Subject: Arc welding robot for aluminium work

Hello,

We make welding equipment and sell it through dealers to shops that build trailers, boat parts and machine frames in aluminium. They can't find welders, so we want a six-axis arc welding robot arm of our own, delivered complete with its wire feeding gear and MIG torch. We plan on 400 a year.

It stands on the floor with tables all round it. The wrist must reach 1.8 m from the waist axis on every side, at any height from 400 to 1,400 mm. The tool flange carries 8 kg, torch included, with its centre of mass up to 100 mm beyond the flange face and 50 mm off its axis. Waist, shoulder and elbow should manage 180°/s, the wrist axes 350°/s. The wire tip should return within ±0.15 mm.

Our cell floors have four M20 anchors on a 380 mm square. Our control cabinet supplies 200 V three-phase. Wire is 1.2 mm aluminium on EN ISO 544 S300 spools, and the welding current averages 130 A. Lead, gas and control lines come up from the floor.

Dealers install with a small workshop crane: no lift over 200 kg, and 280 kg for everything. Their main complaint about other robots is torch leads that loop beside the arm and catch on clamps. A fitter should be able to change the lead on site in half an hour.

Work is two shifts at 5 to 40 °C, in spatter and grinding dust. Gears and bearings should last 20,000 hours. No axis may drop when power fails, and the arm has to satisfy ISO 10218-1.

We have our own machining, fabrication, painting and assembly. Regular suppliers cover forging, extrusion, mouldings, castings of all kinds, gears, heat treatment, printed parts and electronics.

Regards

## Design

**Reach, and why there is a pedestal**

The shoulder axis sits 150 mm ahead of the waist, so 1.8 m of reach leaves 1,650 mm to cover from the shoulder. Bolted straight to the floor, the shoulder is 450 mm up. An 1,878 mm arm then gets only 150 + √(1,878² − 950²) = 1,770 mm out at a height of 1,400 mm, which is too short. A 600 mm pedestal lifts the shoulder to 1,050 mm. The low corner now governs: √(1,650² + 650²) = 1,773 mm.

I make the lower arm 790 mm. The forearm is 1,070 mm long, on an axis 200 mm above the elbow, which puts the wrist centre 1,088 mm from the elbow. The total of 1,878 mm leaves about 100 mm, so the arm needn't lock straight at the limit.

The pedestal is a separate lift. It has a 20 mm foot plate on your anchors and a 334 mm column of two folded 6 mm shells, welded. In an emergency stop the waist bearing may see up to 3,500 N m of tilt: 3,500 / (√2 × 0.38) = 6.5 kN on one anchor when the arm points over a corner.

**Keeping soft wire and the torch lead out of trouble**

With the feeder on the floor, soft aluminium wire would be pushed 3 m further, along the path that the welding lead takes up the arm. I put the feeder behind the elbow, where 1.16 m of torch cable remains. There it also balances the forearm by 8 × 9.81 × 0.195 = 15 N m. The 7.7 kg spool stays on the turret, so only the waist moves it.

A lead outside the forearm needs a loose loop for the roll axis, and that loop is what catches on clamps. I run it through a hollow roll axis and a hollow tool flange instead. The price is a hard life for the cable. It twists 200° in 1.16 m, or 173° a metre, and bends tightly over the wrist. A swivel in the torch mount keeps the flange's rotation out of it.

**A wrist held from one side**

A fork would be about 260 mm wide with the drives in one cheek and a matching cheek opposite. Held from one side, the wrist is about 185 mm wide, and the forearm's axis stays free for the cable.

The wrist motors could sit at the elbow, but then two nested tube shafts would have to run round the cable. I put both 150 W motors in the wrist arm. That costs the elbow 1.5 × 9.81 × 0.85 = 13 N m.

**Waist, shoulder and elbow**

With estimated masses, the level arm loads the shoulder with 9.81 × (14 × 0.40 + 23 × 0.79 + 8 × 0.60 + 3 × 1.20 + 9 × 1.69 + 8 × 2.06 + 4 × 0.80) = 660 N m. A 129:1 cycloidal reducer rated at 784 N m takes it. At 215°/s its 2.5 kW motor turns at 4,620 rpm, under its 5,000.

With the forearm level, the elbow sees 9.81 × (8 × 1.27 + 9 × 0.90 + 3 × 0.41 − 8 × 0.195) = 176 N m. These masses lie 200 mm above the axis, so a tilted forearm brings up to 184. The 126:1 reducer is rated at 245 N m, which leaves 61 for the roll drive and harness.

The waist carries no weight in its direction of turning, only inertia: about 110 kg m² outstretched. At its peak of 1,225 N m it reaches 180°/s in 3.14 × 110 / 1,225 = 0.28 s. The reducer is hollow for the harness, so the motor stands beside the axis and drives through a 25:84 spur pair, 106:1 in all. The reducer's bearings allow 1,764 N m of tilt in work. The shoulder could peak at 1,960, so the controller limits it to 1,500. The arm then bears on the shoulder axis with about 1,330 N, 150 mm ahead of the waist: 1,500 + 1,330 × 0.15 = 1,700 N m. At 225°/s the waist's spin adds 77 × 3.93² × 0.2 = 240, which is too much: a lower limit has to be worked out before release.

Shoulder and elbow have steel stop wedges with urethane buffers. At peak torque the shoulder's buffer takes 1,960 / 0.113 = 17 kN. A run-in at full speed brings ½ × 86 × 3.75² = 600 J as well, for which the buffers have yet to be sized.

**Rolling round a hole**

The roll shaft has a 52 mm bore. A 28 mm pipe inside it carries the torch cable, and the wrist motors' cables wind round the outside. A 400 W motor drives through a spur pair and a 45:1 hypoid pair, 63:1 in all. With the wrist bent sideways, the payload loads this axis with 8 × 9.81 × 0.206 = 16 N m against 48 rated. The pinion thrusts with 2,900 N, so it runs in two taper roller bearings in a steel cartridge.

The shaft's ball bearings sit in aluminium. Warming by 40 °C opens the 115 mm seat by 115 × 11 × 10⁻⁶ × 40 = 0.05 mm against the steel ring, so I give it 0.08 mm of interference. At the top of the seat's H8 band only 0.026 is left, so band and interference must be set afresh.

**Bend and twist**

The payload loads the bend axis with 8 × 9.81 × 0.206 = 16 N m against 22 rated. The rest is for the head's own weight and for acceleration. A crossed roller bearing, 40 × 65 × 10, carries the head alone.

The twist axis needs 8 × 9.81 × 0.05 = 4 N m against 10. Its last spur pair has 0.08 mm of backlash on a 36 mm radius. At the wire tip, 61 mm off axis, that is 0.07 mm each way.

**Castings where the load is, sheet where it isn't**

At 400 a year I choose sand castings over die castings. Base and turret are cast iron, as weight there loads no lifting axis. The castings beyond the shoulder are A356.

The lower arm is a cored box, 95 × 70 mm at its waist. The waist drive twists it with up to 960 N m: 960,000 / (2 × 87 × 59 × 8) = 12 MPa in the closed section. Its cable windows are the weak places, so the side walls thicken round them. The stress at their edges is still to be worked out.

The forearm is two identical tubes, 92 mm across flats with 5 mm walls, and the wrist arm. Four M8 screws hold each joint. Brackets are laser cut and folded. Shoulder, elbow and wrist gear covers and the cable guard are moulded, and the large shallow spool shells are vacuum formed.

**Bought parts and cables**

Motors with brakes and absolute encoders, reducers, hypoid sets, bearings, shaft seals, feeder, swivel, collision sensor and torch are bought. Motor and encoder cables rise through the waist. Those for the elbow, roll and wrist drives loop past the shoulder, run inside the lower arm and enter the elbow through a grommet. Each loop is clamped at both ends. The welding lines follow the outside of the lower arm as far as the elbow.

**Building and servicing**

Pedestal, base, waist reducer and turret go together first, then the lower arm. Elbow and wrist are built on the bench and bolted on as units. The wrist's motors and pinions sit on one carrier, which drops in from the side. Gear rooms have grease ports.

To change the torch cable, the fitter takes off torch and sensor, frees the swivel's set screw, takes off the mount, frees the plug's set screw at the feeder, pulls the cable out through the flange and threads the new one in plug first.

**Check against the brief**

- Reach 1.8 m: met; 1,912 mm at 400 mm height, 1,995 at 1,400, with a full turn of the waist.
- Payload 8 kg: missed. The rated joint torques carry it, but the bend bearing's static safety is estimated at only 1.1 in the worst emergency stop, and under shock it should be about 2. The twist axis's size, 50 × 80 × 13, has 20.9 kN of static capacity against 10.6. It is 3 mm wider, though, and would cut into the pinion carrier's seat, so the wrist arm's hub, the bend axis's gears and the carrier have to be laid out afresh round it before release.
- Speeds: met; 215°/s is the slowest main axis, against 180, and 430°/s the slowest wrist axis, against 350. Bending also turns the twist motor, so at full bend speed twist falls from 630 to about 568°/s.
- ±0.15 mm: to be tested; the twist axis alone uses 0.07. One minute of play in the bend axis, 535 mm from the tip, would use the rest, so the play of all axes must be summed first.
- Lifts: met by estimate; 170 kg of 200 for the arm, 244 kg of 280 in all.
- Anchors, 200 V supply, S300 spool: met; 22 mm holes on a 380 mm square, 200 V motors and a 50 mm hub.
- Lines from the floor: not shown. Half a turn of the waist takes 3.14 × 0.36 = 1.1 m of slack beside the pedestal, and the model has neither that nor a guide for it yet.
- 130 A: 1.9 A/mm² in the 70 mm² torch cable; heating in the forearm to be tested.
- Lead clear of clamps: met along the forearm tubes. From 240 mm before the bend axis it arches in the open under a rubber hose, and the supply lines still loop beside the shoulder and under the elbow; to be tested on real fixtures.
- Lead change in half an hour: to be tested. At the ends of the bend range the cable bends on about 47 mm, so it is a wear part. That is 2.7 times its thickness: unless its maker allows it, the bend range must shrink.
- 20,000 hours: not shown. The roll pinion's bearings are estimated at 6,000 h at constant rated torque. At 70% torque that becomes 19,700, still short. The mean torque in work and the lives of the other gears and bearings have to be calculated, and larger ones fitted where they fail.
- Power failure: met; the shoulder's brake holds 10 × 129 = 1,290 N m against 660, the elbow's 479 against 184, the roll axis's 82 against 16, the bend axis's 38 against 16 and the twist axis's 26 against 4.
- ISO 10218-1: missed until the waist has a hard stop on its cast boss; the rest is to be assessed. The stop must leave the full turn free, which a fixed block can't, and catch the outstretched arm at 225°/s, with ½ × 110 × 3.93² = 850 J. A travelling block and its buffers have to be worked out before release, with the shock that they send into the lower arm.
- 5 to 40 °C, spatter and dust: to be tested.
- 400 a year: the processes suit it; not costed.

The tightest casting is the neck under the roll drum: an estimated 54 MPa at its notches in the hardest waist moves, where the alloy endures about 55. It needs a fatigue test before release. As a crack there would drop the forearm, the neck's notches should see at most 55 / 1.5 = 37 MPa, which is missed. How much thicker the neck must be, and how round its roots, has to be worked out first from the stress at each notch, and the added weight counted at the elbow. The model doesn't have these changes yet: it still has the thinner neck, the smaller bend bearing and its hub, and no hard stop at the waist.

design.py (build123d, millimetres) builds the pieces and their assembly, and ends with product, the parts list, where each made piece names the folder of its shop programs. Its other words: bodies: what moves as one, the first standing still; joins: how the copies of a body hold; joints: a tree, each at 0 in the pose drawn; couples: gears, screws, belts and cables; cables: drawn only; order: each copy with the way it comes from, and how far; show: about six seconds of the product at work; stands: false if it is held, hung or bolted down; mounted: what a wall, door or bench holds; yearly: how many are made in a year; spec: the ratings, loads, sizes and flows of such a product; drives: what moves each axis; tools: tool points with their payload; harnesses: wires and cables with their ends, holds and runs, cut to length; tolerances: datums, sizes and fits that matter, by piece. Part 1 of 5:

FILE: design.py
"""Six-axis arc welding robot with a hollow wrist, on its pedestal, with wire spool, feeder and torch."""

import math
from bisect import bisect
from collections import namedtuple
from functools import cache
from itertools import accumulate

from build123d import *


# ---------------------------------------------------------------- axes
# Each link has a frame: x along the link, y to the robot's left, z up. Its pieces are sized in that frame.

PEDESTAL_HEIGHT = 600
SHOULDER_AHEAD, SHOULDER_HEIGHT = 150, 450
LOWER_ARM, ELBOW_OFFSET, FOREARM, FLANGE_FACE = 790, 200, 1070, 100
BASE_YAW, ARM_RISE, FOREARM_DIP, ROLL, BEND = 21, 12.2, 18, 25, 90

BASE = Pos(0, 0, PEDESTAL_HEIGHT) * Rot(0, 0, BASE_YAW)
TURRET = Pos(0, 0, PEDESTAL_HEIGHT) * Rot(0, 0, 180)
ARM = TURRET * Pos(SHOULDER_AHEAD, 0, SHOULDER_HEIGHT) * Rot(0, -ARM_RISE, 0)
ELBOW = ARM * Pos(LOWER_ARM, 0, 0) * Rot(0, ARM_RISE + FOREARM_DIP, 0)
FORE = ELBOW * Pos(0, 0, ELBOW_OFFSET) * Rot(ROLL, 0, 0)
HEAD = FORE * Pos(FOREARM, 0, 0) * Rot(0, BEND, 0)
J2_AT, J3_AT, J4_AT, J5_AT = (SHOULDER_AHEAD, SHOULDER_HEIGHT), (LOWER_ARM, 0), (0, ELBOW_OFFSET), (FOREARM, 0)

# ---------------------------------------------------------------- features
# A side such as "-Y" is the way a face looks, a level its coordinate, and (u, v) the two other coordinates in x, y, z order.

STOCK, DRAFT, LEAD_IN = 3, 1.2, 0.5
EDGE_BREAK = 0.35  # round plates that are too large to tumble, and round the milled faces of castings where a hand meets them
SLIP, WIDE_SLIP, TIGHT, SHRUNK = 0.04, 0.09, 0.06, 0.08  # play of a spigot, and of a large or pinned one; interference of a pressed sleeve, and of a gear
SNUG, FIRM, NIP, SHIM = 0.01, 0.02, 0.2, 0.5  # interference of a bearing ring, and of a large one that turns under its load; gap under a clamping ring; a shim
PITCH = {3: 0.5, 4: 0.7, 5: 0.8, 6: 1, 8: 1.25, 10: 1.5, 12: 1.75, 16: 2}
CLEAR = {3: 3.4, 4: 4.5, 5: 5.5, 6: 6.6, 8: 9, 10: 11, 12: 13.5, 16: 18}
CUT = Mode.SUBTRACT

Facing = namedtuple("Facing", "side level u0 u1 v0 v1 wall", defaults=("v0",))  # open on all sides but the wall's
Pocket = namedtuple("Pocket", "side top level u0 u1 v0 v1 r", defaults=(10.5,))
Bore = namedtuple("Bore", "side top level d at fit", defaults=((0, 0), False))
Groove = namedtuple("Groove", "side top level d at", defaults=((0, 0),))  # in a bore
Holes = namedtuple("Holes", "side top spots d depth kind through pitch", defaults=("drill", True, 0))
Turned = namedtuple("Turned", "start outside bore grooves thread flares", defaults=((), (), None, (None, None)))  # (diameter, up to level) in turn
Flare = namedtuple("Flare", "radius length")  # the bell mouth of a bore that a cable slides in
Gear = namedtuple("Gear", "module teeth start end backlash", defaults=(0.06,))
Folded = namedtuple("Folded", "t r width path holes")  # path: the sheet's middle (y, z); holes: (leg, x, y or z, d)
Key = namedtuple("Key", "length rise keyway")  # how far the key, and the hub's keyway, stand over the shaft
KEY_SIZES = {2: Key(14, 0.8, 1), 3: Key(10, 1.2, 1.4), 4: Key(10, 1.5, 1.8), 5: Key(28, 2, 2.3), 6: Key(28, 2.5, 2.8)}  # DIN 6885 A, by width


def tapped(side, top, spots, d, depth, through=False, pitch=0):
    return Holes(side, top, spots, d, depth, "tap", through, pitch or PITCH[d])


def dowel_seats(side, top, spots, d, depth):
    """In the piece that is set onto dowels: a reamed hole for the first, and for a second a short slot that points at it."""
    cuts = [Holes(side, top, spots[:1], d, depth, "ream", False)]
    for u, v in spots[1:]:
        du, dv = (d / 2 + 0.5, d / 2) if abs(u - spots[0][0]) > abs(v - spots[0][1]) else (d / 2, d / 2 + 0.5)
        cuts.append(Pocket(side, top, top - sign(side) * depth, u - du, u + du, v - dv, v + dv, d / 2))
    return cuts


def key_seat(shaft, width, middle, run_out=0):
    """On +x of a shaft along z. With a run-out it is open at that end of the shaft."""
    key = KEY_SIZES[width]
    ends = middle - key.length / 2 + min(run_out, 0), middle + key.length / 2 + max(run_out, 0)
    return Pocket("+X", shaft / 2 + LEAD_IN, shaft / 2 + key.rise - width, -width / 2, width / 2, *ends, width / 2)


def keyway_top(shaft, width):
    return shaft / 2 + KEY_SIZES[width].keyway


def cut_keyway(shaft, width, start, end):
    block(0, keyway_top(shaft, width), -width / 2, width / 2, start, end, CUT)


def grease_port(side, top, at, depth, through=True):
    return tapped(side, top, [at], 10, depth, through, 1)


def zero_mark(side, top, at, depth=1):
    """A dimple. The two of a joint stand together at its zero, where the encoder is mastered."""
    return Holes(side, top, [at], 2, depth, "sunk", False)


def fixture_holes(side, top, spots, depth):
    """Sunk holes by which a casting is screwed to the mill's fixture."""
    return [Holes(side, top, spots, CLEAR[6], depth), Holes(side, top, spots, 16, 12, "sunk", False)]


def point(side, level, u=0, v=0):
    return Vector({"X": (level, u, v), "Y": (u, level, v), "Z": (u, v, level)}[side[-1]])


def sign(side):
    return -1 if side[0] == "-" else 1


def seat(side, level, u=0, v=0, turn=0):
    """A place on a face: z looks out of the face, x runs along u."""
    return Plane(point(side, level, u, v), point(side, 0, 1, 0), point(side, sign(side))).location * Rot(0, 0, turn)


def polar(r, angle, at=(0, 0)):
    return at[0] + r * math.cos(math.radians(angle)), at[1] + r * math.sin(math.radians(angle))


def circle_of(count, pcd, start=0, at=(0, 0)):
    return [polar(pcd / 2, start + 360 * k / count, at) for k in range(count)]


def grid(us, vs):
    return [(u, v) for u in us for v in vs]


def oblong(u0, u1, v0, v1, r=0):
    return [(u0, v0, r), (u1, v0, r), (u1, v1, r), (u0, v1, r)]


def corner_ways(corners):
    """Each corner with its radius, and the ways in and out of it."""
    spots = [Vector(c[0], c[1]) for c in corners]
    for k, c in enumerate(corners):
        yield spots[k], c[2] if len(c) > 2 else 0, (spots[k] - spots[k - 1]).normalized(), (spots[(k + 1) % len(spots)] - spots[k]).normalized()


def inset(corners, wall):
    """An anticlockwise outline, moved in by a wall."""
    moved = []
    for p, r, a, b in corner_ways(corners):
        q = p + Vector(-a.Y - b.Y, a.X + b.X) * (wall / (1 + a.dot(b)))
        moved.append((q.X, q.Y, r and max(r - math.copysign(wall, a.cross(b).Z), 1)))
    return moved


def outline(plane, corners):
    """The sketch of a polygon (u, v) or (u, v, corner radius)."""
    turns = []
    for p, r, a, b in corner_ways(corners):
        half = math.radians(a.get_angle(b)) / 2
        middle = p + (b - a).normalized() * (r / math.cos(half) - r) if r else p
        turns.append((p - a * r * math.tan(half), middle, p + b * r * math.tan(half)))
    with BuildSketch(plane) as sketch:
        with BuildLine():
            for before, turn in zip(turns[-1:] + turns, turns):
                if (turn[0] - before[2]).length > 1e-6:
                    Line(before[2], turn[0])
                if (turn[2] - turn[0]).length > 1e-6:
                    ThreePointArc(*turn)
        make_face()
    return sketch.sketch


def slab(axis, corners, start, end, draft=0, mode=Mode.ADD):
    """An outline extruded along an axis from one level to another."""
    way = point(axis, math.copysign(1, end - start))
    face = outline(Plane(point(axis, start), point(axis, 0, 1, 0), point(axis, -1 if axis == "Y" else 1)), corners).face()
    extrude(face if face.normal_at().dot(way) > 0 else -face, abs(end - start), taper=draft, mode=mode)


def block(x0, x1, y0, y1, z0, z1, mode=Mode.ADD):
    slab("Z", oblong(x0, x1, y0, y1), z0, z1, mode=mode)


def spun(axis, corners, at=(0, 0), mode=Mode.ADD):
    """A section (radius, level) revolved about an axis."""
    centre, across, along = point(axis, 0, *at), point(axis, 0, 1, 0), point(axis, 1)
    revolve(outline(Plane(centre, across, across.cross(along)), corners), Axis(centre, along), mode=mode)


def rod(axis, d, start, end, at=(0, 0), draft=0, mode=Mode.ADD):
    tip = d / 2 - abs(end - start) * math.tan(math.radians(draft))
    spun(axis, [(0, start), (d / 2, start), (tip, end), (0, end)], at, mode)


def drafted_ends(across, start, end, half):
    """Trims a casting that lies along u, parted at v = 0, to two ends that fall away from the parting."""
    lean = half * math.tan(math.radians(DRAFT))
    slab(across, [(start, 0), (start + lean, -half), (end - lean, -half), (end, 0), (end - lean, half), (start + lean, half)], -300, 300, mode=Mode.INTERSECT)


def hole_section(h):
    """Half the section of one hole, down from its mouth."""
    r = h.d / 2
    if h.kind == "sunk":
        return [(0, 0), (r, 0), (r, -h.depth), (0, -h.depth - 0.6 * r)]
    if h.through or h.kind == "flat":
        return [(0, 0), (r, 0), (r, -h.depth), (0, -h.depth)]
    if h.kind == "drill":
        return [(0, 0), (r, 0), (r, -h.depth), (0, -h.depth - r * math.tan(math.radians(20)))]
    core, deep = (r - h.pitch / 2, h.depth + 2.5 * h.pitch) if h.kind == "tap" else (r - 0.1, h.depth + 1)
    return [(0, 0), (r, 0), (r, -h.depth), (core, -h.depth), (core, -deep), (0, -deep - core * math.tan(math.radians(20)))]


def machine(cuts):
    """Cuts faces, pockets, bores and holes into the part that is being built."""
    for c in cuts:
        axis, out = c.side[-1], sign(c.side)
        if isinstance(c, Facing):
            slab(axis, oblong(c.u0, c.u1, c.v0, c.v1), c.level, c.level + out * 3 * STOCK, mode=CUT)
        elif isinstance(c, Pocket):
            slab(axis, oblong(c.u0, c.u1, c.v0, c.v1, c.r), c.level, c.top, mode=CUT)
        elif isinstance(c, Groove):
            rod(axis, c.d, c.top, c.level, c.at, mode=CUT)
        elif isinstance(c, Bore):
            mouth = [(c.d / 2, c.top - out * LEAD_IN), (c.d / 2 + LEAD_IN, c.top)] if c.fit else [(c.d / 2, c.top)]
            spun(axis, [(0, c.level), (c.d / 2, c.level), *mouth, (0, c.top)], c.at, CUT)
        else:
            hole = revolve(outline(Plane.XZ, hole_section(c)), Axis.Z, mode=Mode.PRIVATE)
            with Locations(*[seat(c.side, c.top, *spot) for spot in c.spots]):
                add(hole, mode=CUT)


def stepped(start, steps, outward):
    """The line (radius, level) along a stepped shaft or bore, with a lead-in on each edge that stands out."""
    line = []
    for k, (d, end) in enumerate(steps):
        for level, other, way in ((start, k - 1, 1), (end, k + 1, -1)):
            drop = outward * (d - steps[other][0]) / 2 if 0 <= other < len(steps) else 1
            edge = [(d / 2 - outward * LEAD_IN, level), (d / 2, level + way * LEAD_IN)][::way]
            line += edge if drop > LEAD_IN + 0.2 and end - start > 2 * LEAD_IN else [(d / 2, level)]
        start = end
    return line


def bore_line(t):
    """The line along a turned piece's bore. A bell mouth takes the place of an end's lead-in."""
    line = stepped(t.start, t.bore, -1)
    for flare, way in zip(t.flares, (1, -1)):
        if flare:
            (_, face), (r, _), angle = *line[:2], math.asin(flare.length / flare.radius)
            throat = face + way * flare.length
            line[:2] = [(r + flare.radius * (1 - math.cos(angle)), face), (r, throat - way * flare.radius * math.tan(angle / 2), flare.radius), (r, throat)]
        line.reverse()
    return line


def turn(t):
    """Revolves a turned piece about z."""
    inside = bore_line(t) or [(0, t.start), (0, t.outside[-1][1])]
    spun("Z", stepped(t.start, t.outside, 1) + inside[::-1])
    for d, start, end in t.grooves:
        spun("Z", oblong(d / 2, d, start, end), mode=CUT)


def tip_diameter(g):
    return g.module * (g.teeth + 2)


def centres(a, b):
    return a.module * (a.teeth + b.teeth) / 2


def half_tooth(module, teeth, r, backlash):
    """Half the angle that a 20 degree involute tooth takes up at a radius."""
    pitch, pressure = module * teeth / 2, math.radians(20)
    roll = math.acos(min(pitch * math.cos(pressure) / r, 1))
    return math.degrees((math.pi * module / 2 - backlash) / (2 * pitch) + math.tan(pressure) - pressure - math.tan(roll) + roll)


def cut_teeth(g):
    """Cuts the gaps of a spur gear; a tooth lies on +x."""
    pitch, gap = g.module * g.teeth / 2, 180 / g.teeth
    root, top = pitch - 1.25 * g.module, pitch + 1.2 * g.module
    foot = max(root, pitch * math.cos(math.radians(20)))
    flank = [(r, gap - half_tooth(g.module, g.teeth, r, g.backlash)) for r in (foot, pitch, top)]
    with BuildSketch(mode=Mode.PRIVATE) as one:
        with BuildLine():
            for hand in (1, -1):
                ThreePointArc(*[polar(r, hand * a) for r, a in flank])
            floor = [(root, flank[0][1]), (root, -flank[0][1])] if foot > root else []
            Polyline(*[polar(r, a) for r, a in (flank[0], *floor, (foot, -flank[0][1]))])
            Line(polar(*flank[2]), polar(top, -flank[2][1]))
        make_face()
    with BuildSketch(Plane.XY.offset(g.start)) as gaps:
        with PolarLocations(0, g.teeth, gap):
            add(one.sketch)
    extrude(gaps.sketch, g.end - g.start, dir=(0, 0, 1), mode=CUT)


def fold(f):
    """A strip along x, folded at right angles, with its holes."""
    spots = [Vector(p) for p in f.path]
    ways = [(b - a).normalized() for a, b in zip(spots, spots[1:])]
    faces = {1: [], -1: []}
    for p, a, b in zip(spots, ways[:1] + ways, ways + ways[-1:]):
        for hand, line in faces.items():
            q, bend = p + Vector(-a.Y - b.Y, a.X + b.X) * (hand * f.t / 2 / (1 + a.dot(b))), hand * a.cross(b).Z
            line.append((q.X, q.Y, 0 if abs(bend) < 0.5 else f.r + f.t * (bend < 0)))
    slab("X", faces[-1] + faces[1][::-1], *f.width)
    for leg, x, along, d in f.holes:
        axis, level = ("Z", f.path[leg][1]) if abs(ways[leg].X) > 0.5 else ("Y", f.path[leg][0])
        rod(axis, d, level - f.t, level + f.t, (x, along), mode=CUT)


def section(x, y0, y1, z0, z1, fullness, slope):
    """A full, rounded section at x, drafted both ways from its middle height."""
    y, half, mid, edges = (y0 + y1) / 2, (y1 - y0) / 2, (z0 + z1) / 2, []
    for high in (z1 - mid, z0 - mid):
        lean = min(slope * abs(high), 0.6 * half)
        turns = [k * math.pi / 400 for k in range(401)]
        rise = [abs(math.sin(t)) ** (2 / fullness) if 0 < k < 400 else 0 for k, t in enumerate(turns)]
        reach = [math.copysign(abs(math.cos(t)) ** (2 / fullness), math.cos(t)) for t in turns]
        fine = [Vector(x, y + (half - lean * r) * w, mid + high * r) for w, r in zip(reach, rise)]
        run = [0, *accumulate((b - a).length for a, b in zip(fine, fine[1:]))]
        spots = [(bisect(run, s := run[-1] * k / 12) - 1, s) for k in range(1, 12)]
        points = [fine[0], *(fine[i] + (fine[i + 1] - fine[i]) * ((s - run[i]) / (run[i + 1] - run[i])) for i, s in spots), fine[-1]]
        ways = [Vector(0, -lean, way * high).normalized() * (run[-1] / 12) for way in (1, -1)]
        edges.append(Edge.make_spline(points, ways, parameters=list(range(13)), scale=False))
    return Wire(edges)


def barrel(row, depth):
    """Rows that close an end as a joint's barrel."""
    x, y0, y1, z0, z1 = row
    y, z, rows = (y0 + y1) / 2, (z0 + z1) / 2, []
    for f in (0.12, 0.2, 0.3, 0.4, 0.5, 0.6, 0.7, 0.8, 0.87, 0.93, 0.97, 0.99, 1):
        g = 1 - (1 - f) ** 4 * 1.3
        rows.append((x + depth * (1 - math.sqrt(1 - f * f)), y + (y0 - y) * f, y + (y1 - y) * f, z + (z0 - z) * g, z + (z1 - z) * g))
    return rows


def even(rows, count):
    """Rows at even steps, on curves through the given ones that never overshoot them."""
    steps = [math.hypot(b[0] - a[0], max(abs(v - u) for u, v in zip(a[1:], b[1:]))) for a, b in zip(rows, rows[1:])]
    rates = [[(v - u) / h for u, v in zip(a, b)] for a, b, h in zip(rows, rows[1:], steps)]
    slopes = [rates[0], *([2 * p * q / (p + q) if p * q > 0 else 0 for p, q in zip(a, b)] for a, b in zip(rates, rates[1:])), rates[-1]]
    out = []
    for i in range(count):
        s, k = i * sum(steps) / (count - 1), 0
        while k < len(steps) - 1 and s > steps[k]:
            s, k = s - steps[k], k + 1
        t, h = s / steps[k], steps[k]
        shares = (1 + 2 * t) * (1 - t) ** 2, t * t * (3 - 2 * t), t * (1 - t) ** 2 * h, t * t * (t - 1) * h
        out.append([sum(w * v for w, v in zip(shares, values)) for values in zip(rows[k], rows[k + 1], slopes[k], slopes[k + 1])])
    return out


def lofted(rows, count, fullness=5):
    """A smooth solid along x through rows (x, z0, z1, -y0, -y1)."""
    rows = even(rows, count)
    near = [(rows[max(k - 1, 0)], rows[min(k + 1, count - 1)]) for k in range(count)]
    steep = [min(math.hypot(1, max(abs(b[1] - a[1]), abs(b[2] - a[2])) / (b[0] - a[0])), 4) for a, b in near]
    return Solid.make_loft([Plane.XZ * section(*r, fullness, math.tan(math.radians(2)) * s) for r, s in zip(rows, steep)])


# ---------------------------------------------------------------- motors and reducers, bought

Motor = namedtuple("Motor", "frame length spigot pcd screw flange shaft reach brake encoder key grams name")
SERVO = "AC servo motor 200 V {}, with 24 V spring brake {} N m and absolute encoder"
MAIN_MOTOR = Motor(100, 225, 95, 115, 8, 12, 19, 40, 55, 35, 6, 8700, SERVO.format("2500 W, 8 N m, 5000 rpm", 10))
ELBOW_MOTOR = Motor(80, 138, 70, 90, 6, 8, 16, 35, 34, 20, 5, 3400, SERVO.format("1000 W, 3.2 N m, 6000 rpm", 3.8))
ROLL_MOTOR = Motor(60, 122, 50, 70, 5, 7, 11, 28, 34, 20, 4, 1700, SERVO.format("400 W, 1.27 N m, 6000 rpm", 1.3))
WRIST_MOTOR = Motor(40, 100, 30, 46, 4, 5, 8, 25, 26, 16, 2, 750, SERVO.format("150 W, 0.48 N m, 6000 rpm", 0.48))
MOTOR_SPIGOT, MOTOR_RECESS = 2.5, 4  # the J1, J4 and wrist motors face grease: their own shaft seals keep it out, and an O-ring under the spigot keeps it in
MAIN_POWER_PLUG, MAIN_SIGNAL_PLUG = (65, -18, -150), (56, -10, -208)
ELBOW_PLUG, ROLL_PLUG, WRIST_PLUG = (47, 0, -96), (35, 0, -84), (0, 0, -WRIST_MOTOR.length)

Reducer = namedtuple("Reducer", "flange thick pcd count screw spigot sunk body top output face bore discs thread")
# The outstretched arm tilts the J1 bearings with 740 N m. The controller keeps J2's torque under their 1764 N m; in an emergency stop they bear twice that
J1_REDUCER = Reducer(240, 48, 218, 12, 10, 182, 15, 196, 78, 176, 86, 76, (14, 50), 10)
J2_REDUCER = Reducer(189, 22, 174, 16, 8, 160, 18, 159, 44, 135, 54, 32, (2, 26), 12)
J3_REDUCER = Reducer(133, 18, 122, 16, 5, 112, 16, 112, 35, 94, 44, 27, (0, 20), 8)
OUTPUT_SPOTS = {J1_REDUCER: [polar(77, hand * a) for hand in (1, -1) for a in range(67, 136, 17)], J2_REDUCER: circle_of(9, 100), J3_REDUCER: circle_of(9, 70)}
FACE_RING = {J1_REDUCER: 136, J2_REDUCER: 70, J3_REDUCER: 45}  # O-rings, inside the circles of screws
CORD, GROOVE_WIDE, GROOVE_DEEP, OUTPUT_THREAD = 2, 2.7, 1.6, 20
J1_OUTLET = grease_port("-X", -J1_REDUCER.flange / 2, (0, 20), 37)


def ring_groove(d, level):
    return d - 2 * GROOVE_DEEP, level - GROOVE_WIDE / 2, level + GROOVE_WIDE / 2


def case_spots(r, at=(0, 0)):
    return circle_of(r.count, r.pcd, 180 / r.count, at)


def motor_spots(m, at=(0, 0)):
    return circle_of(4, m.pcd, 45, at)


def motor_section(m):
    """The frame's square, with its corners cut back to clear the screw heads."""
    half = m.frame / 2
    short = round((m.pcd / 2 - 0.8 * m.screw - 1.2) * math.sqrt(2) - half, 1)
    return [(half, -short), (half, short), (short, half), (-short, half), (-half, short), (-half, -short), (-short, -half), (short, -half)]


@cache
def make_motor_stator(m):
    back = m.brake + m.encoder - m.length
    with BuildPart() as stator:
        slab("Z", oblong(-m.frame / 2, m.frame / 2, -m.frame / 2, m.frame / 2, m.frame / 10), -m.flange, 0)
        slab("Z", motor_section(m), back, -m.flange)
        turn(Turned(-1, [(m.spigot - SLIP, MOTOR_SPIGOT)]))
        rod("Z", 0.55 * m.frame + 1, back + 6, -m.flange - 4, mode=CUT)
        rod("Z", m.shaft + 0.06, back, 3, mode=CUT)
        machine([Holes("+Z", 0, motor_spots(m), CLEAR[m.screw], m.flange)])
    return stator.part


def motor_key(m):
    """Shaft, key width and the level of the key's middle."""
    return m.shaft, m.key, m.reach - 2 - KEY_SIZES[m.key].length / 2


def motor_shaft_cuts(m):
    return [key_seat(*motor_key(m))] + [tapped("+Z", m.reach, [(0, 0)], 5, 14)] * (m in (MAIN_MOTOR, ELBOW_MOTOR))


@cache
def make_motor_rotor(m):
    back = m.brake + m.encoder - m.length
    with BuildPart() as rotor:
        turn(Turned(back - m.brake - 5, [(m.shaft, m.reach)]))
        rod("Z", 0.55 * m.frame, back + 6.1, -m.flange - 4.1)
        rod("Z", 0.7 * m.frame, back - 8, back - 4)  # brake disc
        rod("Z", 0.5 * m.frame, back - m.brake - 4, back - m.brake - 3)  # code disc
        machine(motor_shaft_cuts(m))
    return rotor.part


@cache
def make_motor_brake(m):
    back = m.encoder - m.length
    with BuildPart() as brake:
        slab("Z", motor_section(m), back, back + m.brake)
        rod("Z", 0.7 * m.frame + 2, back + m.brake - 8.3, back + m.brake - 3.7, mode=CUT)
        rod("Z", m.shaft + 2, back, back + m.brake, mode=CUT)
        if m == MAIN_MOTOR:
            x, y, z = MAIN_POWER_PLUG
            block(m.frame / 2 - 8, x + 13, y - 14, y, z - 13, z + 13)
        elif m != WRIST_MOTOR:
            x, y, z = ELBOW_PLUG if m == ELBOW_MOTOR else ROLL_PLUG
            block(m.frame / 2 - 3, 2 * x - m.frame / 2, -m.frame / 5, m.frame / 5, z - 14, z)
    return brake.part


@cache
def make_motor_encoder(m):
    front = m.encoder - m.length
    with BuildPart() as cap:
        spun("Z", [(0, -m.length), (0.45 * m.frame, -m.length, m.frame / 12), (0.45 * m.frame, front), (0, front)])
        rod("Z", 0.6 * m.frame, front - 7, front, mode=CUT)
        if m == MAIN_MOTOR:
            x, y, z = MAIN_SIGNAL_PLUG
            block(0.35 * m.frame, x + 9, y - 14, y, z - 9, z + 9)
    return cap.part


@cache
def make_key(width):
    with BuildPart() as key:
        with BuildSketch(Plane.YZ):
            SlotOverall(KEY_SIZES[width].length, width, rotation=90)
        extrude(amount=-width)
    return key.part


def make_reducer_case(r):
    with BuildPart() as case:
        outside = [(r.spigot - WIDE_SLIP, 0), (r.flange, r.thick), (r.body, r.top)]
        inside = [(r.output + 0.06, r.discs[0] + 0.05), (r.output - 8, r.discs[1] - 0.05), (r.output + 0.06, r.top)]
        turn(Turned(-r.sunk, outside, inside, [ring_groove(r.spigot, -r.sunk / 2)] * (r != J1_REDUCER)))
        machine([Holes("+Z", r.thick, case_spots(r), CLEAR[r.screw], r.thick)] + [J1_OUTLET] * (r == J1_REDUCER))
    return case.part


def crank_circle(r):
    """The circle that a reducer's cranks and posts stand on, and their diameter."""
    return (r.output - 14 + r.bore) / 2, round((r.output - 14 - r.bore) / 5)


def make_reducer_carrier(r):
    pcd, d = crank_circle(r)
    groove = (FACE_RING[r] + CORD - GROOVE_WIDE) / 2
    with BuildPart() as carrier:
        turn(Turned(-r.sunk, [(r.output - SLIP, r.discs[0])], [(60.1 if r == J1_REDUCER else r.bore, r.discs[0])]))
        turn(Turned(r.discs[1], [(r.output - SLIP, r.face)], [(r.bore, r.face)]))
        for at in circle_of(3, pcd, 60):
            rod("Z", d, *r.discs, at)
        spun("Z", oblong(groove, groove + GROOVE_WIDE, r.face - GROOVE_DEEP, r.face), mode=CUT)
        machine([Holes("+Z", r.face, OUTPUT_SPOTS[r], r.thread, OUTPUT_THREAD, "flat")])
    return carrier.part


def make_reducer_discs(r):
    """Two lobed discs, half a turn apart, on their three cranks."""
    (pcd, d), (low, high) = crank_circle(r), r.discs
    with BuildPart() as discs:
        for throw, level in ((1, low + 1), (-1, (low + high + 1) / 2)):
            with BuildSketch(Plane.XY.offset(level)):
                with Locations((throw, 0)):
                    Circle(r.output / 2 - 5.5)
                    with PolarLocations(r.output / 2 - 5, 39, 90 - 90 * throw):
                        Circle(r.output / 50, mode=CUT)
                Circle(r.bore / 2 + 1, mode=CUT)
                with PolarLocations(pcd / 2, 3, 60):
                    Circle(d / 2 + 2, mode=CUT)
            extrude(amount=(high - low - 3) / 2)
        for at in circle_of(3, pcd):
            rod("Z", d, low, high, at)
    return discs.part


def make_reducer_sun():
    with BuildPart() as sun:
        turn(Turned(J1_REDUCER.discs[0] + 0.1, [(J1_REDUCER.bore - 0.1, J1_REDUCER.face + 2), (74, J1_REDUCER.face + 9)], [(63, J1_REDUCER.face + 9)]))
    return sun.part


INPUT_NOSE = 30


def make_reducer_input(r, m):
    with BuildPart() as gear:
        turn(Turned(6, [(r.bore - 2, m.reach + 6), (r.bore - 12, m.reach + INPUT_NOSE)], [(m.shaft + 0.02, m.reach), (CLEAR[5], m.reach + INPUT_NOSE)]))
        cut_keyway(m.shaft, m.key, 6, m.reach)
    return gear.part


# ---------------------------------------------------------------- standard parts

CAP_HEAD = {3: (5.5, 2.5), 4: (7, 3), 5: (8.5, 4), 6: (10, 5), 8: (13, 6), 10: (16, 8), 12: (18, 10)}
BUTTON_HEAD = {4: (7.6, 2.2, 2.5), 5: (9.5, 2.75, 3), 6: (10.5, 3.3, 4)}
CLIP_LEGS = 2.2


@cache
def make_screw(standard, d, length):
    with BuildPart() as screw:
        spun("Z", [(0, -length), (0.4 * d, -length), (d / 2, 0.1 * d - length), (d / 2, 0), (0, 0)])
        top, socket = 0, d / 2
        if standard == "ISO4762":
            (head, socket), top = CAP_HEAD[d], d
            spun("Z", [(0, 0), (head / 2, 0), (head / 2, 0.9 * d), (head / 2 - 0.1 * d, d), (0, d)])
        elif standard == "ISO7380":
            head, top, socket = BUTTON_HEAD[d]
            spun("Z", [(0, 0), (head / 2, 0), (head / 2, 0.2 * top), (0.4 * head, 0.7 * top), (0.22 * head + 0.2, top), (0, top)])
        with BuildSketch(Plane.XY.offset(top)):
            RegularPolygon(0.75 * d if standard == "ISO4017" else socket / 2, 6, major_radius=False)
        if standard == "ISO4017":
            extrude(amount=0.625 * d)
        else:
            extrude(amount=-0.45 * d, mode=CUT)
    return screw.part


@cache
def make_ring(bore, outside, width):
    with BuildPart() as ring:
        spun("Z", oblong(bore / 2, outside / 2, 0, width))
    return ring.part


@cache
def make_dowel(d, length):
    with BuildPart() as pin:
        turn(Turned(0, [(d, length)]))
    return pin.part


@cache
def make_spring_pin(d, length):
    """ISO 8752, as fitted, its middle at the origin."""
    with BuildPart() as pin:
        spun("Z", oblong(0.3 * d, d / 2, -length / 2, length / 2))
        chamfer(pin.edges().filter_by(GeomType.CIRCLE).group_by(SortBy.RADIUS)[-1], 0.1 * d)
        block(0, d, -0.06 * d, 0.06 * d, -length, length, CUT)
    return pin.part


def make_lock_nut():
    with BuildPart() as nut:
        with BuildSketch():
            RegularPolygon(9, 6, major_radius=False)
        extrude(amount=10.8)
        rod("Z", 16.9, 10.8, 14.4, draft=19)
        rod("Z", 12, 0, 15, mode=CUT)
    return nut.part


SHAFT_NUTS = {10: (0.75, 18, 7.6), 15: (1, 24, 8.6)}  # self-locking slotted nuts by thread: pitch, diameter, height


@cache
def make_shaft_nut(d):
    _, outside, height = SHAFT_NUTS[d]
    with BuildPart() as nut:
        turn(Turned(0, [(d + 5, 0.8), (outside, 5), (d + 5, height)], [(d, height)]))
        with BuildSketch():
            with PolarLocations(outside / 2, 4):
                Rectangle(2.6, 3)
        extrude(amount=height, mode=CUT)
    return nut.part


def make_inner_ring(bore, outside, width):
    return make_ring(bore, bore + 0.32 * (outside - bore), width)


@cache
def make_outer_ring(bore, outside, width):
    """With its rolling elements and shields."""
    inner, lip = bore / 2 + 0.16 * (outside - bore) + 0.03, outside / 2 - 0.16 * (outside - bore)
    with BuildPart() as ring:
        spun("Z", [(inner, 0.3), (lip, 0.3), (lip, 0), (outside / 2, 0), (outside / 2, width), (lip, width), (lip, width - 0.3), (inner, width - 0.3)])
    return ring.part


ROLLERS = {40: (52, 3.8), 50: (64.3, 4.9)}  # crossed roller bearings by bore: the rollers' circle and diameter


def make_crossed_roller_inner(bore, outside, width):
    p, h, c = ROLLERS[bore][0] / 2, ROLLERS[bore][1] * 0.707, width / 2
    with BuildPart() as ring:
        spun("Z", [(bore / 2, 0), (p - 0.25, 0), (p - 0.25, c - h), (p, c - h), (p + h, c), (p, c + h), (p - 0.25, c + h), (p - 0.25, width), (bore / 2, width)])
        chamfer(ring.edges().filter_by(GeomType.CIRCLE).group_by(SortBy.RADIUS)[0], 0.05 * width)
    return ring.part


def make_crossed_roller_outer(bore, outside, width):
    p, h, c = ROLLERS[bore][0] / 2 + 0.25, ROLLERS[bore][1] * 0.707, width / 2
    with BuildPart() as ring:
        spun("Z", [(p, 0), (outside / 2, 0), (outside / 2, width), (p, width), (p, c + h), (p + h, c), (p, c - h)])
        chamfer(ring.edges().filter_by(GeomType.CIRCLE).group_by(SortBy.RADIUS)[-1], 0.05 * width)
        spun("Z", oblong(outside / 2 - 0.4, outside, 0.48 * width, 0.52 * width), mode=CUT)
    return ring.part


TAPER_BORE, TAPER_OUTSIDE, TAPER_WIDE, TAPER_CONE, TAPER_CUP = 15, 35, 11.75, 11, 10  # ISO 355 bearing 30202; the cup's back lies on z = 0
TAPER_RACE, TAPER_ANGLE = 13.6, 13


def taper_race(level, play=0):
    return TAPER_RACE + level * math.tan(math.radians(TAPER_ANGLE)) - play, level


@cache
def make_taper_outer_ring():
    with BuildPart() as cup:
        spun("Z", [taper_race(0), (TAPER_OUTSIDE / 2, 0, 0.6), (TAPER_OUTSIDE / 2, TAPER_CUP), taper_race(TAPER_CUP)])
    return cup.part


@cache
def make_taper_inner_ring():
    """With its rollers and cage as one ring"""
    r, front = TAPER_BORE / 2, TAPER_WIDE - TAPER_CONE
    with BuildPart() as cone:
        spun("Z", [(r, front), (10, front), (10, 2.2), taper_race(1.6, 0.04), taper_race(9, 0.04), (12.4, 9.7), (12.4, TAPER_WIDE), (r, TAPER_WIDE, 0.6)])
    return cone.part


CIRCLIP_GROOVE, CIRCLIP_SLOT, CIRCLIP_THICK, CIRCLIP_BACK, CIRCLIP_LUG, CIRCLIP_GAP = 27.2, 1.3, 1.2, 2.8, 3.8, 5.3  # DIN 472, for a bore of 26


@cache
def make_circlip():
    r = CIRCLIP_GROOVE / 2
    lugs = [polar(r - CIRCLIP_LUG / 2, a) for a in (-113, -67)]
    with BuildPart() as ring:
        with BuildSketch():
            Circle(r)
            with Locations((0, -0.2 * CIRCLIP_BACK)):
                Circle(r - 0.8 * CIRCLIP_BACK, mode=CUT)
            with Locations(*lugs):
                Circle(CIRCLIP_LUG / 2 - 0.1)
                Circle(1, mode=CUT)
            Rectangle(CIRCLIP_GAP, 2 * r, align=(Align.CENTER, Align.MAX), mode=CUT)
        extrude(amount=CIRCLIP_THICK)
    return ring.part


NEEDLE_BEARING_BORE = 10  # shaft diameter, inside the needles
NEEDLE_BEARING_OD = 14  # outside diameter, once pressed in
NEEDLE_BEARING_L = 10  # width
NEEDLE_BEARING_NEEDLE = 1.5  # needle diameter
NEEDLE_BEARING_N = 18  # needles
NEEDLE_BEARING_WALL = 0.5  # cup wall


def make_needle_bearing_cup():
    with BuildPart() as cup:
        Cylinder(NEEDLE_BEARING_OD / 2, NEEDLE_BEARING_L)
        fillet(cup.edges().filter_by(GeomType.CIRCLE), 0.8 * NEEDLE_BEARING_WALL)  # drawn and rolled over
        Cylinder(NEEDLE_BEARING_OD / 2 - NEEDLE_BEARING_WALL, NEEDLE_BEARING_L - 2 * NEEDLE_BEARING_WALL, mode=Mode.SUBTRACT)
        Cylinder(NEEDLE_BEARING_BORE / 2 + 0.2 * NEEDLE_BEARING_NEEDLE, NEEDLE_BEARING_L, mode=Mode.SUBTRACT)  # the lips keep the cage in
    return Pos(0, 0, NEEDLE_BEARING_L / 2) * cup.part


def make_needle_bearing_needles():
    middle, room = (NEEDLE_BEARING_BORE + NEEDLE_BEARING_NEEDLE) / 2, NEEDLE_BEARING_L - 2 * NEEDLE_BEARING_WALL
    with BuildPart() as needles:
        Cylinder(middle + 0.25 * NEEDLE_BEARING_NEEDLE, room - 0.2)  # the cage
        Cylinder(middle - 0.2 * NEEDLE_BEARING_NEEDLE, room, mode=Mode.SUBTRACT)
        with PolarLocations(middle, NEEDLE_BEARING_N):
            Cylinder(NEEDLE_BEARING_NEEDLE / 2 - 0.01, room - 0.4 * NEEDLE_BEARING_NEEDLE - 0.6)
    return Pos(0, 0, NEEDLE_BEARING_L / 2) * needles.part


def make_lip_seal(shaft, outside, width):
    """DIN 3760 type A, the air side on z = 0."""
    r, h = shaft / 2, (outside - shaft) / 2
    shape = [(0.93, 0), (1, 0.1), (1, 0.9), (0.93, 1), (0.72, 1), (0.72, 0.28), (0.3, 0.28), (0.36, 0.88), (0.23, 0.95), (0, 0.76), (0, 0.68), (0.16, 0.28), (0.2, 0)]
    with BuildPart() as seal:
        spun("Z", [(r + a * h, b * width) for a, b in shape])
    return seal.part


def make_o_ring(bore):
    with BuildPart() as ring:
        Torus((bore + CORD) / 2, CORD / 2)
    return ring.part


@cache
def make_grease_plug():
    with BuildPart() as plug:
        turn(Turned(-8, [(10, 0), (14, 3)]))
        with BuildSketch(Plane.XY.offset(3)):
            RegularPolygon(2.5, 6, major_radius=False)
        extrude(amount=-5, mode=CUT)
    return plug.part


@cache
def make_taper_plug():
    with BuildPart() as plug:
        turn(Turned(-8, [(10, 0)]))
        with BuildSketch():
            RegularPolygon(2.5, 6, major_radius=False)
        extrude(amount=-4, mode=CUT)
    return plug.part


EYE_THREAD = 17  # DIN 580 M10


@cache
def make_eye_bolt():
    with BuildPart() as eye:
        spun("Z", [(0, -EYE_THREAD), (4, -EYE_THREAD), (5, 1 - EYE_THREAD), (5, 0), (12.5, 0), (12.5, 3.5), (3, 8), (0, 8)])
        with Locations(Pos(0, 0, 23) * Rot(90, 0, 0)):
            Torus(17.5, 5)
    return eye.part


BUFFER, BUFFER_HIGH, BUFFER_STUD = 30, 15, 10


@cache
def make_stop_buffer():
    with BuildPart() as buffer:
        spun("Z", [(0, -BUFFER_STUD), (4, -BUFFER_STUD), (4, 0), (BUFFER / 2, 0), (BUFFER / 2, BUFFER_HIGH, 2), (0, BUFFER_HIGH)])
    return buffer.part


CLIP_SIZES = {10: (14.5, 5.65, 284), 15: (16, 7.08, 292), 18: (17, 7.85, 296)}  # by bundle: its axis to the screw, straight rubber, rubber round the loop
CLIP_WIDE, CLIP_BAND, CLIP_LINER, CLIP_BEND = 15, 1, 1.8, 1.5


def clip_eye(d):
    """How high a P-clip holds the middle of its bundle."""
    return d / 2 + CLIP_LINER + CLIP_BAND


@cache
def make_clip_band(d):
    r, bend, end = clip_eye(d) - CLIP_BAND / 2, CLIP_BEND + CLIP_BAND / 2, CLIP_SIZES[d][0] + CLIP_WIDE / 2
    upper = CLIP_LEGS - CLIP_BAND / 2
    fall = math.degrees(math.asin((clip_eye(d) - upper - bend) / (r + bend)))
    knee = polar(r + bend, fall)[0]
    with BuildPart() as band:
        with BuildLine(Plane.XZ) as path:
            Line((end, CLIP_BAND / 2), (0, CLIP_BAND / 2))
            CenterArc((0, clip_eye(d)), r, -90, -270 - fall)
            CenterArc((knee, upper + bend), bend, 180 - fall, 90 + fall)
            Line((knee, upper), (end, upper))
        with BuildSketch(Plane((end, 0, CLIP_BAND / 2), (0, 1, 0), (-1, 0, 0))):
            Rectangle(CLIP_WIDE, CLIP_BAND)
        sweep(path=path.line)
        rod("Z", 6.4, -5, 5, (CLIP_SIZES[d][0], 0), mode=CUT)
        fillet(band.edges().filter_by(Axis.Z).group_by(Axis.X)[-1], 0.4 * CLIP_WIDE)
    return band.part


@cache
def make_clip_liner(d):
    with BuildPart() as liner:
        with BuildSketch(Plane.YZ) as channel:
            with Locations((0, (CLIP_BAND + CLIP_LINER - 0.8) / 2)):
                Rectangle(CLIP_WIDE + 2.4, CLIP_BAND + CLIP_LINER + 0.8)
            with Locations((0, CLIP_BAND / 2)):
                Rectangle(CLIP_WIDE + 0.1, CLIP_BAND + 0.1, mode=CUT)
            with Locations((0, -0.5)):
                Rectangle(CLIP_WIDE - 4, 1.2, mode=CUT)
        extrude(amount=CLIP_SIZES[d][1])
        revolve(channel.sketch, Axis((0, 0, clip_eye(d)), (0, 1, 0)), CLIP_SIZES[d][2])
        split(bisect_by=Plane.XY)
    return liner.part


# ---------------------------------------------------------------- end stops of J2 and J3
# A steel wedge on dowels, with a buffer in each flank that the lower arm's lug meets end on: at peak torque with 17 kN on J2 and 7 kN on J3

Stop = namedtuple("Stop", "middle half lug inner outer deep thick strike screw screws dowels")  # half: the lug's angle from the wedge's middle when they meet
J2_STOP = Stop(237.5, 51.8, 40.5, 88, 128, 14.5, 45, 30, 12, grid((116,), (-31, 31)), grid((116,), (-10, 10)))
J3_STOP = Stop(37.5, 46.9, 30.5, 55, 100, 22.5, 39, 24, 10, grid((87,), (-10.5, 10.5)), [(106, 0)])
STOP_DOWEL, BUFFER_HOLE = (12, 30), tapped("+Z", 0, [(0, 0)], 8, BUFFER_STUD + 2)


def stop_flank(s, hand, along, behind=0):
    """A point so far along the lug, and so far behind the flank."""
    return polar(s.lug + BUFFER_HIGH + behind, hand * (s.half - 90), polar(along, hand * s.half))


def stop_outline(s):
    return [(*stop_flank(s, hand, *at), 1) for hand in (1, -1) for at in [(s.outer, s.deep), (s.outer, 0), (s.inner, 0)][::hand]]


def buffer_seats(s):
    return [Plane((*stop_flank(s, hand, s.outer - BUFFER / 2), s.strike), (0, 0, 1), polar(1, hand * (s.half + 90))).location for hand in (1, -1)]


def stop_cuts(s):
    sunk = s.screw + 1
    return [Holes("+Z", s.thick, s.screws, CLEAR[s.screw], s.thick), Holes("+Z", s.thick, s.screws, CAP_HEAD[s.screw][0] + 2, sunk, "flat"),
            *dowel_seats("-Z", 0, s.dowels, STOP_DOWEL[0], STOP_DOWEL[1] / 2 + 1)]


def stop_seat_cuts(s, level, axis=(0, 0)):
    """The holes for a stop in the casting that carries it."""
    screws, dowels = ([polar(v, s.middle + 90, polar(u, s.middle, axis)) for u, v in spots] for spots in (s.screws, s.dowels))
    return [tapped("-Y", level, screws, s.screw, 26), Holes("-Y", level, dowels, STOP_DOWEL[0], STOP_DOWEL[1] / 2, "ream", False)]


def make_stop_block(s):
    with BuildPart() as wedge:
        slab("Z", stop_outline(s), 0, s.thick)
        machine(stop_cuts(s))
        hole = revolve(outline(Plane.XZ, hole_section(BUFFER_HOLE)), Axis.Z, mode=Mode.PRIVATE)
        with Locations(*buffer_seats(s)):
            add(hole, mode=CUT)
    return wedge.part


# ---------------------------------------------------------------- pedestal and base

PLATE, COLUMN, COLUMN_WALL, TOP_HALF, FOOT_HALF = 20, 334, 6, 173, 215
FOOT_BOLTS = grid((-115, 115), (-115, 115))
ANCHORS, ANCHOR_HOLE, FOOT_OPENING = grid((-190, 190), (-190, 190)), 22, 200
COLUMN_MID, COLUMN_HALF = (COLUMN - COLUMN_WALL) / 2, PEDESTAL_HEIGHT / 2 - PLATE
# The column is two folded halves with a seam in each side
PEDESTAL_SHELL = Folded(COLUMN_WALL, 9, (-COLUMN_HALF, COLUMN_HALF), [(-COLUMN_MID, 0), (-COLUMN_MID, -COLUMN_MID), (COLUMN_MID, -COLUMN_MID), (COLUMN_MID, 0)], [])
# Two straps bond connector plate, base and pedestal; the paint is masked under their lugs
PEDESTAL_BOND, BASE_BONDS, PLATE_BOND = (120, 158), [(-10, 10), (80, 10)], (52, 50)
PLATE_FIXTURE = Holes("+Z", PLATE, grid((-85, 85), (-85, 85)), CLEAR[6], PLATE)  # both plates are screwed to the mill's fixture by them
PEDESTAL_TOP_CUTS = [tapped("+Z", PLATE, FOOT_BOLTS, 16, PLATE, True), tapped("+Z", PLATE, [PEDESTAL_BOND], 5, 10), PLATE_FIXTURE]


def break_rims(plate):
    chamfer([edge for face in plate.faces().filter_by(Plane.XY) for edge in face.edges()], EDGE_BREAK)


def pedestal_foot_blank():
    with BuildPart() as plate:
        slab("Z", oblong(-FOOT_HALF, FOOT_HALF, -FOOT_HALF, FOOT_HALF, 25), 0, PLATE)
        machine([Holes("+Z", PLATE, ANCHORS, ANCHOR_HOLE, PLATE), Bore("+Z", PLATE, 0, FOOT_OPENING)])
    return plate.part


def make_pedestal_foot():
    with BuildPart() as plate:
        add(pedestal_foot_blank())
        break_rims(plate)
        machine([PLATE_FIXTURE])
    return plate.part


@cache
def make_pedestal_shell():
    with BuildPart() as shell:
        fold(PEDESTAL_SHELL)
    return shell.part


def pedestal_top_blank():
    with BuildPart() as plate:
        slab("Z", oblong(-TOP_HALF, TOP_HALF, -TOP_HALF, TOP_HALF, 15), 0, PLATE)
    return plate.part


def make_pedestal_top():
    with BuildPart() as plate:
        add(pedestal_top_blank())
        break_rims(plate)
        machine(PEDESTAL_TOP_CUTS)
    return plate.part


BASE_HALF, BASE_FOOT, BOLT_SEAT, BASE_TOP, BASE_BACK = 141.5, 18, 16, 222, 215
PLATE_SCREWS = grid((-77, 77), (36, 110, 184))
BOX_TOP, J1_ZERO_AT = 200, (70, 120)  # at J1's zero a mastering pin drops through the turret into the connector box's top
BASE_FIXTURE = fixture_holes("+Z", BASE_TOP + STOCK, circle_of(6, 206), 36)
BASE_CUTS = [
    Facing("-Z", 0, -145, 145, -145, 225),
    Pocket("-Z", 0, 4, -50, 50, -160, -130),  # relief between the front feet
    Facing("+Z", BASE_TOP, -130, 130, -135, 130),
    Bore("+Z", BASE_TOP, 205, J1_REDUCER.spigot, fit=True),
    tapped("+Z", BASE_TOP, case_spots(J1_REDUCER), 10, 20),
    Holes("+Z", BASE_FOOT + 1, FOOT_BOLTS, 32, BASE_FOOT + 1 - BOLT_SEAT, "flat"),
    Holes("+Z", BOX_TOP, [J1_ZERO_AT], 8, 6, "ream", False),
    Holes("-Z", 0, FOOT_BOLTS, CLEAR[16], BASE_FOOT),
    Facing("+Y", BASE_BACK, -95, 95, -5, 205),
    Pocket("+Y", BASE_BACK, BASE_BACK - 21, -68, 68, 36, 180),
    tapped("+Y", BASE_BACK, PLATE_SCREWS + BASE_BONDS, 5, 11),
]


@cache
def base_skin():
    with BuildPart() as skin:
        spun("Z", [(0, 10), (140.5, 10), (126, BASE_TOP + STOCK, 7), (0, BASE_TOP + STOCK)])
        slab("X", [(-160, 5), (-132, 5), (-128, 230), (-160, 230)], -80, 80, mode=CUT)  # the pointed flat on the front
        rod("Z", 32, 120, BASE_TOP - 2, (0, -113.8), DRAFT)  # boss for a waist stop, which a robot with the full turn goes without
        slab("Z", oblong(-BASE_HALF, BASE_HALF, -BASE_HALF, BASE_HALF, 20), -STOCK, BASE_FOOT, DRAFT)
        with BuildPart() as box:
            slab("Z", oblong(-91, 91, 40, BASE_BACK + 6, 10), -STOCK, BOX_TOP, DRAFT)
            fillet(box.edges().group_by(Axis.Z)[-1], 5)
    return skin.part


@cache
def base_room():
    with BuildPart() as room:
        spun("Z", [(0, -STOCK), (132, -STOCK), (119, 190, 10), (85, 190), (84, 245), (0, 245)])
        slab("X", [(-160, -5), (-124, -5), (-120, 230), (-160, 230)], -80, 80, mode=CUT)
        slab("Z", oblong(-82, 82, 45, BASE_BACK - 15, 12), -STOCK, 188, DRAFT)
    return room.part


def make_base():
    with BuildPart() as base:
        add(base_skin())
        add(base_room(), mode=CUT)
        machine(BASE_FIXTURE + BASE_CUTS)
    return base.part


# The connector plate and all that it carries, at (x, z)
PANEL, POWER_AT, SIGNAL_AT, BATTERY_AT, BOARD_AT, EARTH_AT = 5, (-47, 112), (42, 162), (14, 106), (32, 106), (0, 166)
PANEL_OUT, STANDOFF, BOARD_SIZE, BOARD_THICK = BASE_BACK + PANEL, 14, 66, 1.6
POWER_SCREWS, SIGNAL_SCREWS, BATTERY_SCREWS, BOARD_SCREWS = grid((-16, 16), (-51.5, 51.5)), grid((-12, 12), (-12, 12)), [(0, -36), (0, 36)], grid((-28, 28), (-28, 28))
STRAP = 6  # every bracket that carries a P-clip is as thick as the clip's screw
BATTERY_LEADS, BASE_BRACKET_SCREWS = (-24, 0), [(-6, 60), (28, 60)]
BASE_BRACKET = Folded(STRAP, STRAP, (-16, 38), [(62, 45 - STRAP / 2), (BASE_BACK - STRAP / 2, 45 - STRAP / 2), (BASE_BACK - STRAP / 2, 68)], [])
BASE_BRACKET_CUTS = [tapped("+Z", 45, [(17, 74)], 6, STRAP, True), tapped("+Y", BASE_BACK, BASE_BRACKET_SCREWS, 5, STRAP, True)]


def around(at, spots):
    return [(at[0] + u, at[1] + v) for u, v in spots]


PANEL_CUTS = [
    tapped("+Y", PANEL_OUT, around(POWER_AT, POWER_SCREWS) + around(SIGNAL_AT, SIGNAL_SCREWS) + around(BATTERY_AT, BATTERY_SCREWS), 4, PANEL, True),
    tapped("+Y", PANEL_OUT, [EARTH_AT, PLATE_BOND], 5, PANEL, True),
    Holes("+Y", PANEL_OUT, around(BOARD_AT, BOARD_SCREWS), 4.2, PANEL),
]

def make_connector_plate():
    with BuildPart() as plate:
        slab("Y", oblong(-85, 85, 27, 193, 6), BASE_BACK, PANEL_OUT)
        slab("Y", oblong(POWER_AT[0] - 17.5, POWER_AT[0] + 17.5, POWER_AT[1] - 43, POWER_AT[1] + 43, 2), BASE_BACK, PANEL_OUT, mode=CUT)  # size 16B cut-out
        rod("Y", 21, BASE_BACK, PANEL_OUT, SIGNAL_AT, mode=CUT)  # M23 socket
        rod("Y", 11, BASE_BACK, PANEL_OUT, around(BATTERY_AT, [BATTERY_LEADS])[0], mode=CUT)
        machine([Holes("+Y", PANEL_OUT, PLATE_SCREWS + BASE_BRACKET_SCREWS, CLEAR[5], PANEL), *PANEL_CUTS])
    return plate.part


def make_base_cable_bracket():
    with BuildPart() as bracket:
        fold(BASE_BRACKET)
        machine(BASE_BRACKET_CUTS)
    return bracket.part


def make_encoder_board():
    with BuildPart() as board:
        block(-BOARD_SIZE / 2, BOARD_SIZE / 2, -BOARD_SIZE / 2, BOARD_SIZE / 2, 0, BOARD_THICK)
        machine([Holes("+Z", BOARD_THICK, BOARD_SCREWS, 3.2, BOARD_THICK)])
    return board.part


def make_power_socket():
    with BuildPart() as socket:
        slab("Z", oblong(-21.5, 21.5, -56.5, 56.5, 4), 0, 4)
        slab("Z", oblong(-21, 21, -46, 46, 4), 4, 29)
        slab("Z", oblong(-17, 17, -42, 42, 3), -16, 0)
        slab("Z", oblong(-17, 17, -42, 42, 3), 16, 29, mode=CUT)
        machine([Holes("+Z", 4, POWER_SCREWS, CLEAR[4], 4), Holes("+Z", 16, grid(range(-9, 10, 6), range(-36, 37, 8)), 2.5, 6, "flat")])
    return socket.part


def make_signal_socket():
    with BuildPart() as socket:
        slab("Z", oblong(-16.5, 16.5, -16.5, 16.5, 4), 0, 4)
        turn(Turned(-10, [(20, 2), (23, 24)]))
        machine([Holes("+Z", 4, SIGNAL_SCREWS, CLEAR[4], 4), Bore("+Z", 24, 12, 19)])
    return socket.part


def make_battery_box():
    with BuildPart() as box:
        slab("Z", oblong(-30, 30, -30, 30, 10), 0, 60)
        fillet(box.edges().group_by(Axis.Z)[-1], 3)
        slab("Z", oblong(-31, 31, -31, 31, 11), 48, 54)  # the lid's rim
        slab("Z", oblong(-7, 7, -41, 41, 4), 0, 4)
        rod("Z", 10, -6, 0, BATTERY_LEADS)
        machine([Holes("+Z", 4, BATTERY_SCREWS, CLEAR[4], 4)])
    return box.part


# ---------------------------------------------------------------- J1 and the turret

J1_FACE, TURRET_UNDER, TURRET_DECK = BASE_TOP + J1_REDUCER.face, 304, 352
J1_RECESS = J1_REDUCER.output - SLIP + WIDE_SLIP  # the carrier is bought, so this play comes off the hole
J1_WHEEL_TEETH, J1_PINION_TEETH = Gear(1.5, 84, 314, 328), Gear(1.5, 25, 23, 39)
J1_MOTOR_AT = (-centres(J1_WHEEL_TEETH, J1_PINION_TEETH), 0)
CENTRE_GEAR = Turned(J1_FACE + 2, [(96, 314), (tip_diameter(J1_WHEEL_TEETH), 328)], [(74 - SHRUNK, 318), (78 - FIRM, 328)])
J1_PINION = Turned(9, [(33, 23), (tip_diameter(J1_PINION_TEETH), 39)], [(MAIN_MOTOR.shaft, 39)])
J1_PINION_CUTS = [tapped("-X", -16.5, [(0, 16)], 5, 9, True)]
PIPE_RING = 220  # pipe and carrier turn together, and an O-ring between them closes the foot of the grease room
CABLE_PIPE = Turned(204, [(59.8, 316), (60 + SNUG, 329), (61 + TIGHT, TURRET_DECK), (63, 356)], [(53, 356)], [ring_groove(60, PIPE_RING)])
PIPE_BEARING = (60, 78, 10)

J2_CASE, J2_MOTOR_SEAT, SHOULDER_TOP, SHOULDER_BACK = -86, -46, 556, 44
TURRET_LEFT, TURRET_RIGHT = 130, -112
SHOULDER_FRONT = [(164, 308, 30), (210, 357, 60), (248, 415, 60), (248, SHOULDER_TOP, 34), (SHOULDER_BACK, SHOULDER_TOP, 34)]
SHOULDER = [(SHOULDER_BACK, 360, 24), (106, 360, 10), (106, 308, 24), *SHOULDER_FRONT]
DECK_LEFT = oblong(-144, 102, TURRET_UNDER - 5, TURRET_DECK + 5, 8)
SHOULDER_PILLARS = around(J2_AT, [(58, 66), (0, -76)])
# Folded up, the arm's 170 kg hang level from three eyes of 230 kg each
EYE_AT, EYE_SEAT, DECK_EYES = (190, -60), SHOULDER_TOP - 3, [(-62, 92), (-66, -84)]
MAST_SCREWS, WAIST_PLUG_AT = [(-8, -56), (16, -56)], (0, 50)
J2_OUTLET = grease_port("+Z", EYE_SEAT, (SHOULDER_AHEAD, -66), 10, False)  # every gear room has an inlet and an outlet for its grease
TURRET_MARKS = [zero_mark("+Z", SHOULDER_TOP - 1, (SHOULDER_AHEAD, -81), 2)]
SPOOL_BRACKET_SCREWS, LOOP_BRACKET_SCREWS = grid((-55, -15, 25), (322,)), grid((-14, 24), (336,))
TURRET_FIXTURE = fixture_holes("+Z", TURRET_DECK + 5, [(-96, -72), (-96, 104), (-34, -96), (76, 100)], 58)
TURRET_CUTS = [
    Facing("-Z", TURRET_UNDER, -150, 110, -120, 140),
    Bore("-Z", TURRET_UNDER, J1_FACE, J1_RECESS, fit=True),
    Bore("-Z", J1_FACE, 330, 134),
    Bore("-Z", 330, TURRET_DECK + 6, 61, fit=True),
    Holes("-Z", J1_FACE, OUTPUT_SPOTS[J1_REDUCER], CLEAR[10], 36),
    Holes("-Z", TURRET_UNDER, [(-J1_ZERO_AT[1], J1_ZERO_AT[0])], 8, TURRET_DECK - TURRET_UNDER + 6, "ream"),
    Facing("+Z", TURRET_DECK, -150, SHOULDER_BACK - 2, -120, 140, "u1"),
    Bore("+Z", TURRET_DECK, TURRET_DECK - MOTOR_RECESS, MAIN_MOTOR.spigot, J1_MOTOR_AT, True),
    Bore("+Z", TURRET_DECK - MOTOR_RECESS, 311, 44, J1_MOTOR_AT),
    Holes("+Z", TURRET_DECK, OUTPUT_SPOTS[J1_REDUCER], 17.5, 11, "flat"),
    tapped("+Z", TURRET_DECK, motor_spots(MAIN_MOTOR, J1_MOTOR_AT), 8, 15),
    tapped("+Z", TURRET_DECK, MAST_SCREWS, 6, 12),
    tapped("+Z", TURRET_DECK, [WAIST_PLUG_AT], 10, 22, True, 1),
    tapped("+Z", TURRET_DECK, DECK_EYES, 10, EYE_THREAD + 3),
    Holes("+Z", SHOULDER_TOP, [EYE_AT], 26, SHOULDER_TOP - EYE_SEAT, "flat"),
    tapped("+Z", EYE_SEAT, [EYE_AT], 10, EYE_THREAD + 3),
    Holes("+Z", SHOULDER_TOP, J2_OUTLET.spots, 17.5, SHOULDER_TOP - EYE_SEAT, "flat"),
    Holes("+Z", EYE_SEAT, J2_OUTLET.spots, 9, 42, through=False),
    J2_OUTLET,
    Facing("-Y", J2_CASE, SHOULDER_BACK - 4, 252, TURRET_DECK + 6, 560),
    Facing("-Y", TURRET_RIGHT, -100, 80, 298, 360),
    Pocket("-Y", TURRET_RIGHT, J2_CASE, SHOULDER_BACK - 2, 110, 288, 380),
    Pocket("-Y", J2_CASE - STOCK - 1, J2_CASE, 88, 262, 295, 380),
    Bore("-Y", J2_CASE, J2_CASE + J2_REDUCER.sunk + 1, J2_REDUCER.spigot, J2_AT, True),
    Bore("-Y", J2_CASE + J2_REDUCER.sunk + 1, J2_CASE + 30, 47, J2_AT, True),
    Bore("-Y", J2_CASE + 30, J2_MOTOR_SEAT, 40, J2_AT),
    tapped("-Y", J2_CASE, case_spots(J2_REDUCER, J2_AT), 8, 19),
    *stop_seat_cuts(J2_STOP, J2_CASE, J2_AT),
    Facing("+Y", TURRET_LEFT, -120, 105, 298, 360),
    Pocket("+Y", J2_MOTOR_SEAT + STOCK + 1, J2_MOTOR_SEAT, 96, 204, 396, 504),
    Bore("+Y", J2_MOTOR_SEAT, J2_MOTOR_SEAT - MOTOR_RECESS, MAIN_MOTOR.spigot, J2_AT, True),
    Holes("+Y", J2_MOTOR_SEAT + STOCK + 1, SHOULDER_PILLARS, 17.5, STOCK + 1, "flat"),
    tapped("+Y", J2_MOTOR_SEAT, motor_spots(MAIN_MOTOR, J2_AT), 8, 15),
    tapped("+Y", J2_MOTOR_SEAT, SHOULDER_PILLARS, 8, 15),
    tapped("+Y", TURRET_LEFT, SPOOL_BRACKET_SCREWS, 10, 18),
    tapped("-Y", TURRET_RIGHT, LOOP_BRACKET_SCREWS, 8, 16),
]


@cache
def turret_skin():
    with BuildPart() as skin:
        slab("Y", DECK_LEFT, 0, TURRET_LEFT + STOCK, DRAFT)
        slab("Y", DECK_LEFT, 0, TURRET_RIGHT - STOCK, DRAFT)
        slab("Z", [(-150, -56), (-80, -120), (48, -120), (110, -70), (110, 40), (84, 140), (-104, 140), (-150, 80)], 280, 380, mode=Mode.INTERSECT)
        slab("Y", [(SHOULDER_BACK, 308, 6), *SHOULDER_FRONT], 0, J2_CASE - STOCK, DRAFT)
    return skin.part


@cache
def turret_room():
    with BuildPart() as room:
        slab("Y", inset(SHOULDER, 14), 0, J2_MOTOR_SEAT + STOCK, 2)
        fillet(room.edges().group_by(Axis.Y)[0], 4)
        slab("Y", inset(SHOULDER, 14), 0, 30, 2)
    return room.part
